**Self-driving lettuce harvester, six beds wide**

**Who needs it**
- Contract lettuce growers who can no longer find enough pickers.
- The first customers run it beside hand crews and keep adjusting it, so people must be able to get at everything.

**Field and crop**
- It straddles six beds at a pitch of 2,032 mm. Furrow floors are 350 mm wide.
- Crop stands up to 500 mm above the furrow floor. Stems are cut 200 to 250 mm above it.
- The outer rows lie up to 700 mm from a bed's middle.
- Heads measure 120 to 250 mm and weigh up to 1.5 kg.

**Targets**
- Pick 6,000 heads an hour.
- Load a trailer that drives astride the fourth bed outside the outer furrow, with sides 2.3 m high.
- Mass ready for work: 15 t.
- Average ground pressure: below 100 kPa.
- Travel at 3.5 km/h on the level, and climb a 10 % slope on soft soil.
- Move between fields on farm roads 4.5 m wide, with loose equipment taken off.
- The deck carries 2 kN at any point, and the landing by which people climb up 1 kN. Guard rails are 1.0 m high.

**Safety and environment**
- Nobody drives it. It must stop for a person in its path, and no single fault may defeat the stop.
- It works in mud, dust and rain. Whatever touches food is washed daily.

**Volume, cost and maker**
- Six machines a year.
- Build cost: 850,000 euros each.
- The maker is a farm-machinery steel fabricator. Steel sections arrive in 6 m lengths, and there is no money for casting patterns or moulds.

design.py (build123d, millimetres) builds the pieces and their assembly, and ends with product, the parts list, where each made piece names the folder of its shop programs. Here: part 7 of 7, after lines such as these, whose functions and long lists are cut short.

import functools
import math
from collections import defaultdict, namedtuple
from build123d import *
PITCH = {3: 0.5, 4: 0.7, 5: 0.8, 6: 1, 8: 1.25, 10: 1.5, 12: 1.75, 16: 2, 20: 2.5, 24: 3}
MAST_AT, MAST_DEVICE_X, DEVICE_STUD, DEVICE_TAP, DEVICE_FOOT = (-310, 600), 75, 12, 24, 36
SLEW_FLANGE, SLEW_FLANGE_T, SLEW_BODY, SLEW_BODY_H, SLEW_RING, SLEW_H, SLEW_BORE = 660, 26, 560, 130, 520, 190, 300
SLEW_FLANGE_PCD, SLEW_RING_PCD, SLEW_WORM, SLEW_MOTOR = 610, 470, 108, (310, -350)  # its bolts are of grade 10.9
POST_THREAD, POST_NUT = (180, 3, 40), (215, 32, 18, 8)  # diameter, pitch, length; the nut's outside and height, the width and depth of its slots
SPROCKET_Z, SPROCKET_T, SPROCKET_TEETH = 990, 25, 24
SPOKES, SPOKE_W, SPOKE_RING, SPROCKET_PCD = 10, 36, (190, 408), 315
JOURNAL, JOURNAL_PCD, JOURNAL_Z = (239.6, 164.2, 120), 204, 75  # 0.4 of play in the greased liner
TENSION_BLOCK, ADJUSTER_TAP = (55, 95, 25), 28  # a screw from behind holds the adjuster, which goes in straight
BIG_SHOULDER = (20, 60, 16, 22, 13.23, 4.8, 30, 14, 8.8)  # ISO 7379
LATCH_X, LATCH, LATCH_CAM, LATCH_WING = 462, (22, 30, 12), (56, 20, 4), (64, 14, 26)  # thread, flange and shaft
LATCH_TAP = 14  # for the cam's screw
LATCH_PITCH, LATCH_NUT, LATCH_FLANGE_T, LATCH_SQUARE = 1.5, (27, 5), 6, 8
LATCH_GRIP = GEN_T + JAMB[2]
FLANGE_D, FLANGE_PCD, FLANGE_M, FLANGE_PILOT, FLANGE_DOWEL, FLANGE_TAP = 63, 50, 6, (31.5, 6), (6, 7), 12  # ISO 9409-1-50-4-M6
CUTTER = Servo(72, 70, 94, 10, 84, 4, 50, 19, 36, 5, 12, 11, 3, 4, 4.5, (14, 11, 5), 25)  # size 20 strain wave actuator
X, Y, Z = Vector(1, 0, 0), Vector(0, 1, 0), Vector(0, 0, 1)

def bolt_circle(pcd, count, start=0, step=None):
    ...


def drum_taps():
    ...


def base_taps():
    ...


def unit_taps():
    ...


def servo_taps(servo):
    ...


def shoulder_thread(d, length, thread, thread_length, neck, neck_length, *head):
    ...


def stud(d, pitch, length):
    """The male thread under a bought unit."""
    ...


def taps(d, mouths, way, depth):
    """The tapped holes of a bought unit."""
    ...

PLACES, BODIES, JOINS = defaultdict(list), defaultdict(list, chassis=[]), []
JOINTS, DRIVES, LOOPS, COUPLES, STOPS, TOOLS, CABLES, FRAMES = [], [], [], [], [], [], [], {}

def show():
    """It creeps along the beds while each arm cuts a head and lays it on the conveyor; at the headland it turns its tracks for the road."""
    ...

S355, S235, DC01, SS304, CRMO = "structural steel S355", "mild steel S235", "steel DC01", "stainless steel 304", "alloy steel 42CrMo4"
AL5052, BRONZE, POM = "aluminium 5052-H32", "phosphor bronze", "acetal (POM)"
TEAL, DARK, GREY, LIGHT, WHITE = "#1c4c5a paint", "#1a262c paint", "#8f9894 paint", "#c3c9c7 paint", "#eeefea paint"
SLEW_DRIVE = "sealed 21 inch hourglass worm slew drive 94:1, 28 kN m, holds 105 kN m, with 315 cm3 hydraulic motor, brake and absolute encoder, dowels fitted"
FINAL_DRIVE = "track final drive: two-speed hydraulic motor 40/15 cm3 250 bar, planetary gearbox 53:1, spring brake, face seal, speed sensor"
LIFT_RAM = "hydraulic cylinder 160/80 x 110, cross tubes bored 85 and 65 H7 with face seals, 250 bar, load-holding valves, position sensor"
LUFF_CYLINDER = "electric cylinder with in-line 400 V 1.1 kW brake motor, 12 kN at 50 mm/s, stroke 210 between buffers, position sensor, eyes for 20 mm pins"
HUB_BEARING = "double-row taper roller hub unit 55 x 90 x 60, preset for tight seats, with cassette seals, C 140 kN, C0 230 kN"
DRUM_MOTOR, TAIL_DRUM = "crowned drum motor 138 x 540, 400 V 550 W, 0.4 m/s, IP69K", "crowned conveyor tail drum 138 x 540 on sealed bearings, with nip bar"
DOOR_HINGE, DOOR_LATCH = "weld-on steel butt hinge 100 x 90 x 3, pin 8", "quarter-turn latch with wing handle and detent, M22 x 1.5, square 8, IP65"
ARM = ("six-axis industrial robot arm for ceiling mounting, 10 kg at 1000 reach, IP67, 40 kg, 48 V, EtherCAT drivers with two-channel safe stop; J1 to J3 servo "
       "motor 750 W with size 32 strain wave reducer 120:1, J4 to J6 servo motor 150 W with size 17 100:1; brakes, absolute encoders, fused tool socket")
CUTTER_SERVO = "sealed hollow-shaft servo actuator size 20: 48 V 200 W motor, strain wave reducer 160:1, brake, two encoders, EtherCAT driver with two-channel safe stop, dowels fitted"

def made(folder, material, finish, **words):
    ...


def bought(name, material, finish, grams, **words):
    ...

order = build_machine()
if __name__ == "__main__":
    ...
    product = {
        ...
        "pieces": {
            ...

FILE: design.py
            "Signal lamp": bought("twin LED signal lamp, IP67, 24 V 10 W, M10 stud", "aluminium", GREY, 700, threads=stud(10, PITCH[10], DEVICE_STUD)),
            "Spot lamp": bought("LED spot lamp, IP67, 24 V 25 W, M10 stud", "aluminium", "black paint", 600, threads=stud(10, PITCH[10], DEVICE_STUD)),
            "Side camera": bought("surround camera, IP67, 24 V 4 W, M10 stud", "aluminium", WHITE, 300, threads=stud(10, PITCH[10], DEVICE_STUD)),
            "Flood lamp": bought("square LED flood lamp, IP67, 24 V 40 W, M10 foot", "aluminium", DARK, 1100, threads=taps(10, [(0, 0, 0)], Z, DEVICE_TAP)),
            "Pan tilt camera": bought("pan-tilt camera under a fixed hood, IP67, 24 V 20 W, M10 foot", "aluminium", LIGHT, 3200, threads=taps(10, [(0, 0, 0)], Z, DEVICE_TAP)),
            "Stop button": bought("emergency stop station 68 x 68, 40 mm head, 2 NC, with M20 gland", "ABS", "#d02818 plastic", 140),
            "Slew housing": bought(SLEW_DRIVE, "cast iron", DARK, 120000),
            "Slew ring": bought(SLEW_DRIVE, "steel", DARK, 45000, threads=taps(16, [(*p, -SLEW_H) for p in bolt_circle(SLEW_RING_PCD, 8)], Z, 32)),
            "King post": made("king_post", S355, TEAL),
            "Post ring": made("post_ring", S355, "blackened steel"),
            "Spline hub": made("spline_hub", S355, DARK),
            "Post nut": bought("shaft lock nut KMT 36, M180 x 3, with three locking pins", "steel", "blackened steel", 2300, threads=[{"male": False, "d": POST_THREAD[0], "pitch": POST_THREAD[1], "from": [0, 0, 0], "to": [0, 0, POST_NUT[1]]}]),
            "Swing plate": made("swing_plate", S355, DARK),
            "Swing guard": made("swing_guard", S235, DARK),
            "Tower base": made("tower_base", S355, TEAL),
            "Tower diaphragm": made("tower_diaphragm", S355, TEAL),
            "Tower cheek": made("tower_cheek", S355, TEAL),
            "Tower back": made("tower_back", S355, TEAL),
            "Fork web": made("fork_web", S355, TEAL),
            "Valve block": bought("proportional valve block, 4 sections, with speed valve and two monitored stop valves of 0.8 A in series, 250 bar 60 l/min, CAN driver 24 V 4 A", "steel", DARK, 22000),
            "Boom cheek": made("boom_cheek", S355, TEAL),
            "Boom flange": made("boom_flange", S355, TEAL),
            "Boom end": made("boom_end", S355, TEAL),
            "Pin eye": made("pin_eye", S355, TEAL),
            "Ram pin eye": made("ram_pin_eye", S355, TEAL),
            "Root boss": made("root_boss", S355, TEAL),
            "Tip boss": made("tip_boss", S355, TEAL),
            "Long boss": made("long_boss", S355, TEAL),
            "Short boss": made("short_boss", S355, TEAL),
            "Link tube": made("link_tube", S355, TEAL),
            "Hose clamp": bought("stack of three twin hose clamps DIN 3015-3 with cover plate, bores 25, 18, 18, 12, 8 and 6", "PP", "black plastic", 220),
            "Pivot bush": bought("wrapped bush 60 x 65 x 40, steel, bronze and PTFE", "steel", "bronze", 150),
            "Ram pin bush": bought("wrapped bush 80 x 85 x 60, steel, bronze and PTFE", "steel", "bronze", 300),
            "Long pin": made("long_pin", CRMO, "steel"),
            "Short pin": made("short_pin", CRMO, "steel"),
            "Ram pin": made("ram_pin", CRMO, "steel"),
            "Pin keeper": made("pin_keeper", S355, TEAL),
            "Circlip": bought("shaft circlip DIN 471 60 x 2, groove 57 x 2.15", "spring steel", "blackened steel", 13, flexible=True),
            "Ram pin circlip": bought("shaft circlip DIN 471 80 x 2.5, groove 76.5 x 2.65", "spring steel", "blackened steel", 27, flexible=True),
            "Lift barrel": bought(LIFT_RAM, "steel", DARK, 62000),
            "Lift rod": bought(LIFT_RAM, "steel", "chrome", 26000),
            "Head plate": made("head_plate", S355, TEAL),
            "Head cheek": made("head_cheek", S355, TEAL),
            "Head nose": made("head_nose", S355, TEAL),
            "Marker lamp": bought("LED marker lamp, amber, IP67, 24 V 3 W, M10 stud", "PC", "#e0561c plastic", 120, threads=stud(10, PITCH[10], 12)),
            "Yoke top": made("yoke_top", S355, TEAL),
            "Hose grommet": bought("rubber edge protector for 20 mm plate, cut to line a 230 mm hole", "rubber", "black rubber", 280),
            "Yoke side": made("yoke_side", S355, TEAL),
            "Drive plate": made("drive_plate", S355, TEAL),
            "Leg rib": made("leg_rib", S355, TEAL),
            "Leg skin": made("leg_skin", S355, TEAL),
            "Leg hatch": made("leg_hatch", S235, TEAL),
            "Leg cover": made("leg_cover", S235, GREY),
            "Rock stop": made("rock_stop", S355, TEAL),
            "Final drive case": bought(FINAL_DRIVE, "cast iron", DARK, 42000, threads=taps(16, [(*p, JOURNAL_Z) for p in bolt_circle(JOURNAL_PCD, 8)], -Z, 26)),
            "Final drive hub": bought(FINAL_DRIVE, "cast iron", DARK, 38000, threads=taps(16, [(*p, SPROCKET_T / 2) for p in bolt_circle(SPROCKET_PCD, SPOKES)], Z, 25)),
            "Sprocket": made("sprocket", "wear steel 450 HB", DARK),
            "Rubber track": bought("rubber track belt 300 x 134 x 42, steel cords, centre drive lugs, chevron tread", "rubber", "#3a3a3c rubber", 105000),
            "Rocking journal": made("rocking_journal", S355, "steel"),
            "Rocking liner": made("rocking_liner", BRONZE, "bronze"),
            "Rocker hub": made("rocker_hub", S355, TEAL),
            "Rocker plate": made("rocker_plate", S355, TEAL),
            "Rocker rib": made("rocker_rib", S355, TEAL),
            "Rocker back": made("rocker_back", S355, TEAL),
            "Rocker stub": made("rocker_stub", S355, TEAL),
            "Track beam": made("track_beam", S355, TEAL),
            "Beam spacer": made("beam_spacer", S355, TEAL),
            "Idler slider": made("idler_slider", S355, TEAL),
            "Slider guide": made("slider_guide", S355, TEAL),
            "Tension block": made("tension_block", S355, TEAL),
            "Track adjuster": bought("track adjuster: grease ram of 90 mm stroke, disc-spring recoil pack preloaded to 30 kN, forked rod, base tapped M16", "steel", DARK, 12000, threads=taps(16, [(0, 0, 0)], Z, ADJUSTER_TAP)),
            "Wheel hub": made("wheel_hub", S355, TEAL),
            "Hub circlip": bought("bore circlip DIN 472 90 x 3, groove 93.5 x 3.15", "spring steel", "blackened steel", 33, flexible=True),
            "Wheel bearing outer": bought(HUB_BEARING, "steel", "steel", 600),
            "Wheel bearing inner": bought(HUB_BEARING, "steel", "steel", 800),
            "Wheel axle": made("wheel_axle", CRMO, "steel"),
            "Mid roller": bought("track roller 240 x 70, polyurethane tyre on a cast aluminium centre with a steel boss, bore 55", "aluminium", DARK, 4600),
            "Idler wheel": bought("track idler wheel 400 x 80, rubber tyre on a cast aluminium centre with a steel boss, bore 55", "aluminium", DARK, 11000),
            "Cross trough side": made("cross_trough_side", SS304, "stainless steel"),
            "Cross slider bed": made("cross_slider_bed", SS304, "stainless steel"),
            "Trough bar": made("trough_bar", SS304, "stainless steel"),
            "Take-up block": made("take_up_block", SS304, "stainless steel"),
            "Take-up lug": made("take_up_lug", SS304, "stainless steel"),
            "Transfer chute": made("transfer_chute", SS304, "stainless steel"),
            "Short trough side": made("short_trough_side", SS304, "stainless steel"),
            "Short slider bed": made("short_slider_bed", SS304, "stainless steel"),
            "Elevator side": made("elevator_side", SS304, "stainless steel"),
            "Elevator bed": made("elevator_bed", SS304, "stainless steel"),
            "Ramp bed": made("ramp_bed", SS304, "stainless steel"),
            "Trough splice": made("trough_splice", SS304, "stainless steel"),
            "Belt shoe": made("belt_shoe", POM, "white plastic"),
            "Drum motor shaft": bought(DRUM_MOTOR, "stainless steel", "stainless steel", 5500, threads=drum_taps()),
            "Tail drum shaft": bought(TAIL_DRUM, "stainless steel", "stainless steel", 5500, threads=drum_taps()),
            "Drum motor shell": bought(DRUM_MOTOR, "stainless steel", "stainless steel", 17500),
            "Tail drum shell": bought(TAIL_DRUM, "stainless steel", "stainless steel", 4500),
            "Cross belt": bought("polyurethane conveyor belt 500 x 3, food grade, spliced endless, 24.5 m", "TPU", "#2a62b0 plastic", 42000),
            "Discharge belt": bought("polyurethane conveyor belt 500 x 3 with 40 mm cleats, food grade, spliced endless, 7.8 m", "TPU", "#2a62b0 plastic", 16000),
            "Elevator belt": bought("cross-rigid polyurethane conveyor belt 500 x 3 with 50 mm cleats, food grade, spliced endless, 7.9 m", "TPU", "#2a62b0 plastic", 16500),
            "Side board": made("side_board", S235, WHITE),
            "Board rib": made("board_rib", S235, GREY),
            "Board stay": made("board_stay", S235, GREY),
            "Ram guard": made("ram_guard", S235, GREY),
            "Luff bar": made("luff_bar", S355, WHITE),
            "Luff lug": made("luff_lug", S355, WHITE),
            "Luff cheek": made("luff_cheek", S355, WHITE),
            "Luff barrel": bought(LUFF_CYLINDER, "aluminium", "#a89c62 paint", 36000),
            "Luff rod": bought(LUFF_CYLINDER, "steel", "chrome", 17000),
            "Generator base": bought("generator skid with bunded 400 l fuel tank and a sleeved cable duct", "steel", "black paint", 620000, threads=base_taps()),
            "Engine": bought("four-cylinder diesel engine 4.5 l, 75 kW at 1500 rpm, with fan, silencer and air filter, on rubber mounts", "cast iron", DARK, 480000),
            "Alternator": bought("brushless alternator 400 V 80 kVA, SAE 3 flange and disc coupling, on rubber mounts", "steel", DARK, 330000),
            "Radiator": bought("radiator and charge cooler for a 75 kW diesel engine", "aluminium", "black paint", 70000),
            "Generator panel": bought("generator control panel 400 V 125 A, with cable entry from below, breakers, residual-current devices, earth bar, two safety contactors, motor starters, 24 V battery with 80 A fuse and 80 A charger", "steel", DARK, 60000),
            "Canopy side": made("canopy_side", DC01, TEAL),
            "Canopy shim": made("canopy_shim", S235, "zinc steel"),
            "Door jamb": made("door_jamb", S235, TEAL),
            "Canopy end": made("canopy_end", DC01, TEAL),
            "Radiator bulkhead": made("radiator_bulkhead", DC01, TEAL),
            "Canopy roof": made("canopy_roof", DC01, TEAL),
            "Engine door": made("engine_door", DC01, TEAL),
            "Panel door": made("panel_door", DC01, TEAL),
            "Door pane": made("door_pane", "acrylic", "clear"),
            "Louvre blade": made("louvre_blade", DC01, TEAL),
            "Door grip": made("door_grip", S235, DARK),
            "Hinge frame leaf": bought(DOOR_HINGE, "steel", TEAL, 200),
            "Hinge door leaf": bought(DOOR_HINGE, "steel", TEAL, 150),
            "Latch housing": bought(DOOR_LATCH, "zinc", "black paint", 40, threads=stud(LATCH[0], LATCH_PITCH, LATCH_GRIP - 0.1)),
            "Latch nut": bought("panel nut M22 x 1.5", "zinc steel", "zinc steel", 10, threads=[{"male": False, "d": LATCH[0], "pitch": LATCH_PITCH, "from": [0, 0, 0], "to": [0, 0, LATCH_NUT[1]]}]),
            "Latch wing": bought(DOOR_LATCH, "zinc", "black paint", 110, threads=taps(6, [(0, 0, 0.2 - LATCH_GRIP - LATCH_CAM[2])], Z, LATCH_TAP)),
            "Latch cam": bought("flat cam for a quarter-turn latch, reach 56, square 8", "zinc steel", "zinc steel", 37),
            "Fault lamp": bought("LED warning lamp, red, IP67, 24 V 3 W, M10 stud", "PC", "#c02838 plastic", 120, threads=stud(10, PITCH[10], 12)),
            "Stub aerial": bought("mobile-network stub aerial with an angled foot and its lead, M10 stud", "ASA", "grey plastic", 160, threads=stud(10, PITCH[10], 12)),
            "Cabinet body": made("cabinet_body", SS304, "stainless steel"),
            "Lid bar": made("lid_bar", SS304, "stainless steel"),
            "Cabinet floor": made("cabinet_floor", SS304, "stainless steel"),
            "Cabinet top": made("cabinet_top", SS304, "stainless steel"),
            "Cable entry": bought("split cable entry frame for a 280 x 80 cut-out, 56 slit inserts for plugged cables of 3 to 14 mm, with gasket and strain relief, IP66", "PA6", "black plastic", 420),
            "Deck grommet": bought("rubber cable grommet for a 130 mm hole in 4 mm sheet", "rubber", "black rubber", 40),
            "Stop grommet": bought("rubber cable grommet for a 16 mm hole in 2 mm sheet", "rubber", "black rubber", 1.4),
            "Filter fan": bought("clip-in filter fan for a 124 x 124 cut-out, 24 V 6 W, 60 m3/h, IP54", "ABS", "grey plastic", 440),
            "Outlet filter": bought("clip-in outlet filter for a 124 x 124 cut-out, IP54", "ABS", "grey plastic", 150),
            "Earth stud": bought("earthing stud M6 x 20 for stud welding, with its nuts, lock washer and ring terminal", "stainless steel", "stainless steel", 12),
            "Cabinet lid": made("cabinet_lid", SS304, "stainless steel"),
            "Lid gasket": made("lid_gasket", "foam", "black rubber"),
            "Stop board": made("stop_board", "FR4", "green plastic"),
            "Power pack": bought("hydraulic power pack 400 V 30 kW, 250 bar 65 l/min, with 120 l tank, relief valve, cooler, filter and sensors", "steel", DARK, 430000),
            "Arm base": bought(ARM, "aluminium", WHITE, 10500),
            "Shoulder": bought(ARM, "aluminium", WHITE, 10000),
            "Upper arm": bought(ARM, "aluminium", WHITE, 7500),
            "Elbow": bought(ARM, "aluminium", WHITE, 7000),
            "Forearm": bought(ARM, "aluminium", WHITE, 3400),
            "Wrist": bought(ARM, "aluminium", WHITE, 1200),
            "Tool flange": bought(ARM, "steel", "blackened steel", 400, threads=taps(FLANGE_M, [(*p, 0) for p in bolt_circle(FLANGE_PCD, 4, 45)], -Z, FLANGE_TAP)),
            "Tool frame": made("tool_frame", AL5052, "black anodised aluminium"),
            "Jaw gear": made("jaw_gear", "stainless steel 420", "stainless steel"),
            "Gear cover": made("gear_cover", SS304, "stainless steel"),
            "Jaw hub": made("jaw_hub", BRONZE, "bronze"),
            "Jaw pivot": made("jaw_pivot", SS304, "stainless steel"),
            "Jaw finger": made("jaw_finger", SS304, "stainless steel"),
            "Jaw post": made("jaw_post", SS304, "stainless steel"),
            "Jaw blade": made("jaw_blade", SS304, "stainless steel"),
            "Jaw cradle": made("jaw_cradle", SS304, "stainless steel"),
            "Jaw pad": made("jaw_pad", "silicone", "#7d868a rubber"),
            "Knife": made("knife", "stainless steel 420", "stainless steel"),
            "Anvil": made("anvil", "acetal (POM)", "black plastic"),
            "Cutter servo case": bought(CUTTER_SERVO, "aluminium", DARK, 1270),
            "Cutter servo output": bought(CUTTER_SERVO, "steel", "blackened steel", 280, threads=servo_taps(CUTTER)),
            "Servo supply": bought("rectifier 400 V to 48 V, four 4 kW modules, 333 A and 600 A for a second from its buffer, 96 % efficient, with braking resistor", "aluminium", "aluminium", 11000, threads=unit_taps()),
            "Motion controller": bought("EtherCAT motion controller, 14 axes, 24 V 25 W", "aluminium", "aluminium", 900, threads=unit_taps()),
            "Contactor": bought("two safety contactors in series, 48 V 400 A, with mirror contacts and four 80 A breakers, coils 24 V 5 W", "aluminium", "aluminium", 2400, threads=unit_taps()),
            "Arm terminals": bought("terminal block 24 V 10 A, two bridged groups of four ways and two screened EtherCAT couplers", "PA6", "grey plastic", 400, threads=unit_taps()),
            "Vision computer": bought("fanless vision computer with 16 Ethernet ports (PoE), 24 V 120 W", "aluminium", "aluminium", 3500, threads=unit_taps()),
            "Vehicle controller": bought("vehicle controller with Ethernet, CAN and tilt sensor, 24 V 20 W", "aluminium", "aluminium", 1000, threads=unit_taps()),
            "Safety controller": bought("safety controller with 12 two-channel inputs, 2 A sensor supply and radio stop receiver, 24 V 10 W", "aluminium", "aluminium", 500, threads=unit_taps()),
            "Fuse block": bought("24 V 100 A distribution block, 20 fused ways of 1 to 20 A, with terminals for CAN and the two run lines", "PA6", "grey plastic", 700, threads=unit_taps()),
            "Bolt M8x16": {"bought": "ISO4017 M8x16"},
            "Bolt M10x12": {"bought": "ISO4017 M10x12"},
            "Bolt M10x16": {"bought": "ISO4017 M10x16"},
            "Bolt M10x20": {"bought": "ISO4017 M10x20"},
            "Bolt M10x25": {"bought": "ISO4017 M10x25"},
            "Bolt M10x30": {"bought": "ISO4017 M10x30"},
            "Bolt M10x45": {"bought": "ISO4017 M10x45"},
            "Bolt M10x70": {"bought": "ISO4017 M10x70"},
            "Bolt M10x100": {"bought": "ISO4017 M10x100"},
            "Bolt M10x110": {"bought": "ISO4017 M10x110"},
            "Bolt M16x45": {"bought": "ISO4017 M16x45"},
            "Bolt M16x180": {"bought": "ISO4017 M16x180"},
            "Bolt M20x45": {"bought": "ISO4017 M20x45"},
            "Bolt M20x65": {"bought": "ISO4017 M20x65"},
            "Bolt M20x80": {"bought": "ISO4017 M20x80"},
            "Bolt M20x200": {"bought": "ISO4017 M20x200"},
            "Cap screw M3x6": {"bought": "ISO4762 M3x6"},
            "Cap screw M4x16": {"bought": "ISO4762 M4x16"},
            "Cap screw M5x12": {"bought": "ISO4762 M5x12"},
            "Cap screw M5x20": {"bought": "ISO4762 M5x20"},
            "Cap screw M6x16": {"bought": "ISO4762 M6x16"},
            "Cap screw M8x20": {"bought": "ISO4762 M8x20"},
            "Cap screw M10x30": {"bought": "ISO4762 M10x30"},
            "Cap screw M16x45": {"bought": "ISO4762 M16x45"},
            "Button screw M4x8": {"bought": "ISO7380 M4x8"},
            "Button screw M4x10": {"bought": "ISO7380 M4x10"},
            "Button screw M4x16": {"bought": "ISO7380 M4x16"},
            "Button screw M5x10": {"bought": "ISO7380 M5x10"},
            "Button screw M6x12": {"bought": "ISO7380 M6x12"},
            "Button screw M6x16": {"bought": "ISO7380 M6x16"},
            "Nut M16": {"bought": "ISO4032 M16"},
            "Lock nut M10": {"bought": "ISO7040 M10"},
            "Lock nut M20": {"bought": "ISO7040 M20"},
            "Lock nut M24": {"bought": "ISO7040 M24"},
            "Tapping screw 4.2x13": {"bought": "TAPPING 4.2x13"},
            "Board standoff": {"bought": "STANDOFF M3x16"},
            "Shoulder screw 20x60": bought("shoulder screw 20 x 60, M16, ISO 7379, 12.9", "alloy steel 12.9", "blackened steel", 247.6, threads=shoulder_thread(*BIG_SHOULDER)),
        },
        "bodies": BODIES,
        "joins": JOINS,  # MAG fillet welds on steel, TIG on stainless
        "joints": JOINTS,
        "stops": STOPS,
        "loops": LOOPS,
        "couples": COUPLES,
        "drives": DRIVES,
        "tools": TOOLS,
        # Rails. 400 V three-phase, 115 A, of which 89 are used: alternator and breaker panel; a 4 x 16 mm2 cable takes 55 A to the power pack, 5 x 2.5 mm2
        #   feeders 9 A (18 at peak) to each drive cabinet, and leads from the panel's starters 1.5 A to each drum motor and 2.5 A to the luff cylinder.
        # 48 V, 333 A (600 for a second) in each drive cabinet: rectifier, 2 x 95 mm2 (ETFE, 340 A) and two contactors in series, for four arms. An arm's motors take
        #   71 A at their rating and 150 A at peak, through a slow 80 A breaker, 2 x 10 mm2 (ETFE, 100 A) and the 150 A plug on its base. The jaw actuator takes 5 A
        #   (12 at peak) from the socket on the flange, through 2 x 1.5 mm2.
        # Earth: the panel's bar is bonded to a bolt on the frame and a stud on the canopy; each feeder's earth core goes on to studs on its cabinet and lid.
        # 24 V, 80 A, of which 54 are used: fused battery and charger in the generator's panel, two cores of 25 mm2 to the fuse block. Its ways: vision computer
        #   with cameras and radio 20 A; each valve block 7.5 A, lamp 3 A and drive cabinet 4 A; stop board 10 A; vehicle controller 2 A; safety controller with radars 3 A; fan 1 A.
        # Oil, 250 bar and 65 l/min: power pack; a pressure hose, a return hose and a pressureless drain hose to each leg's valve block.
        # Legs: the valve block's driver (4 A, on CAN from the vehicle controller) works track motor and brake, steering motor, lift cylinder and
        #   swing motor through their hoses; a lead each brings it the track's speed sensor, both slew encoders and the cylinder's position sensor.
        # Arms: J1 to J6 and the jaw actuator carry their own driver, brake and two encoders, chained on EtherCAT from the motion controller.
        # Sensors: six depth cameras, the four masts' junction boxes (cameras, aerials, radio), the three motion controllers and the vehicle controller take 14 of
        #   the vision computer's 16 ports. The height sensor is on the vehicle controller's CAN.
        # Stop: nine two-channel loops go to the safety controller: two buttons on the tail, one at the landing and two on the generator; a button and two radars on each leg; and on
        #   each half of the camera bar a switch of the pull cord, with the three radars before the arms. The controller's pulse-tested channels A and B each
        #   work one force-guided relay on each stop board, and stay apart as run A and run B. From a drive cabinet's arm terminals each run line holds one 48 V
        #   contactor and one stop line of all four arms and their jaws. From the control cabinet each holds one of the panel's contactors and, by a stop lead of its own to
        #   every leg, one of the valve block's two stop valves; either valve shuts off the oil and drains the spring brakes. Relays, contactors and valves
        #   report back, and one that sticks bars the next start.
        # Fans: 44 m3/h through the filters, and the walls, take 19 W/K from a cabinet: 17 K with four arms at half their rating, as in picking (310 W), 10 K in the control cabinet.
        #   The engine drives its own fan, and the power pack its cooler's.
        "cables": CABLES,
        "order": order,
        "show": show(),
        "carries": [{"on": ["Deck panel-4"], "newtons": 2000}, {"on": ["Landing floor-1"], "newtons": 1000}],
        "spec": {"grams": 15000000},
    }
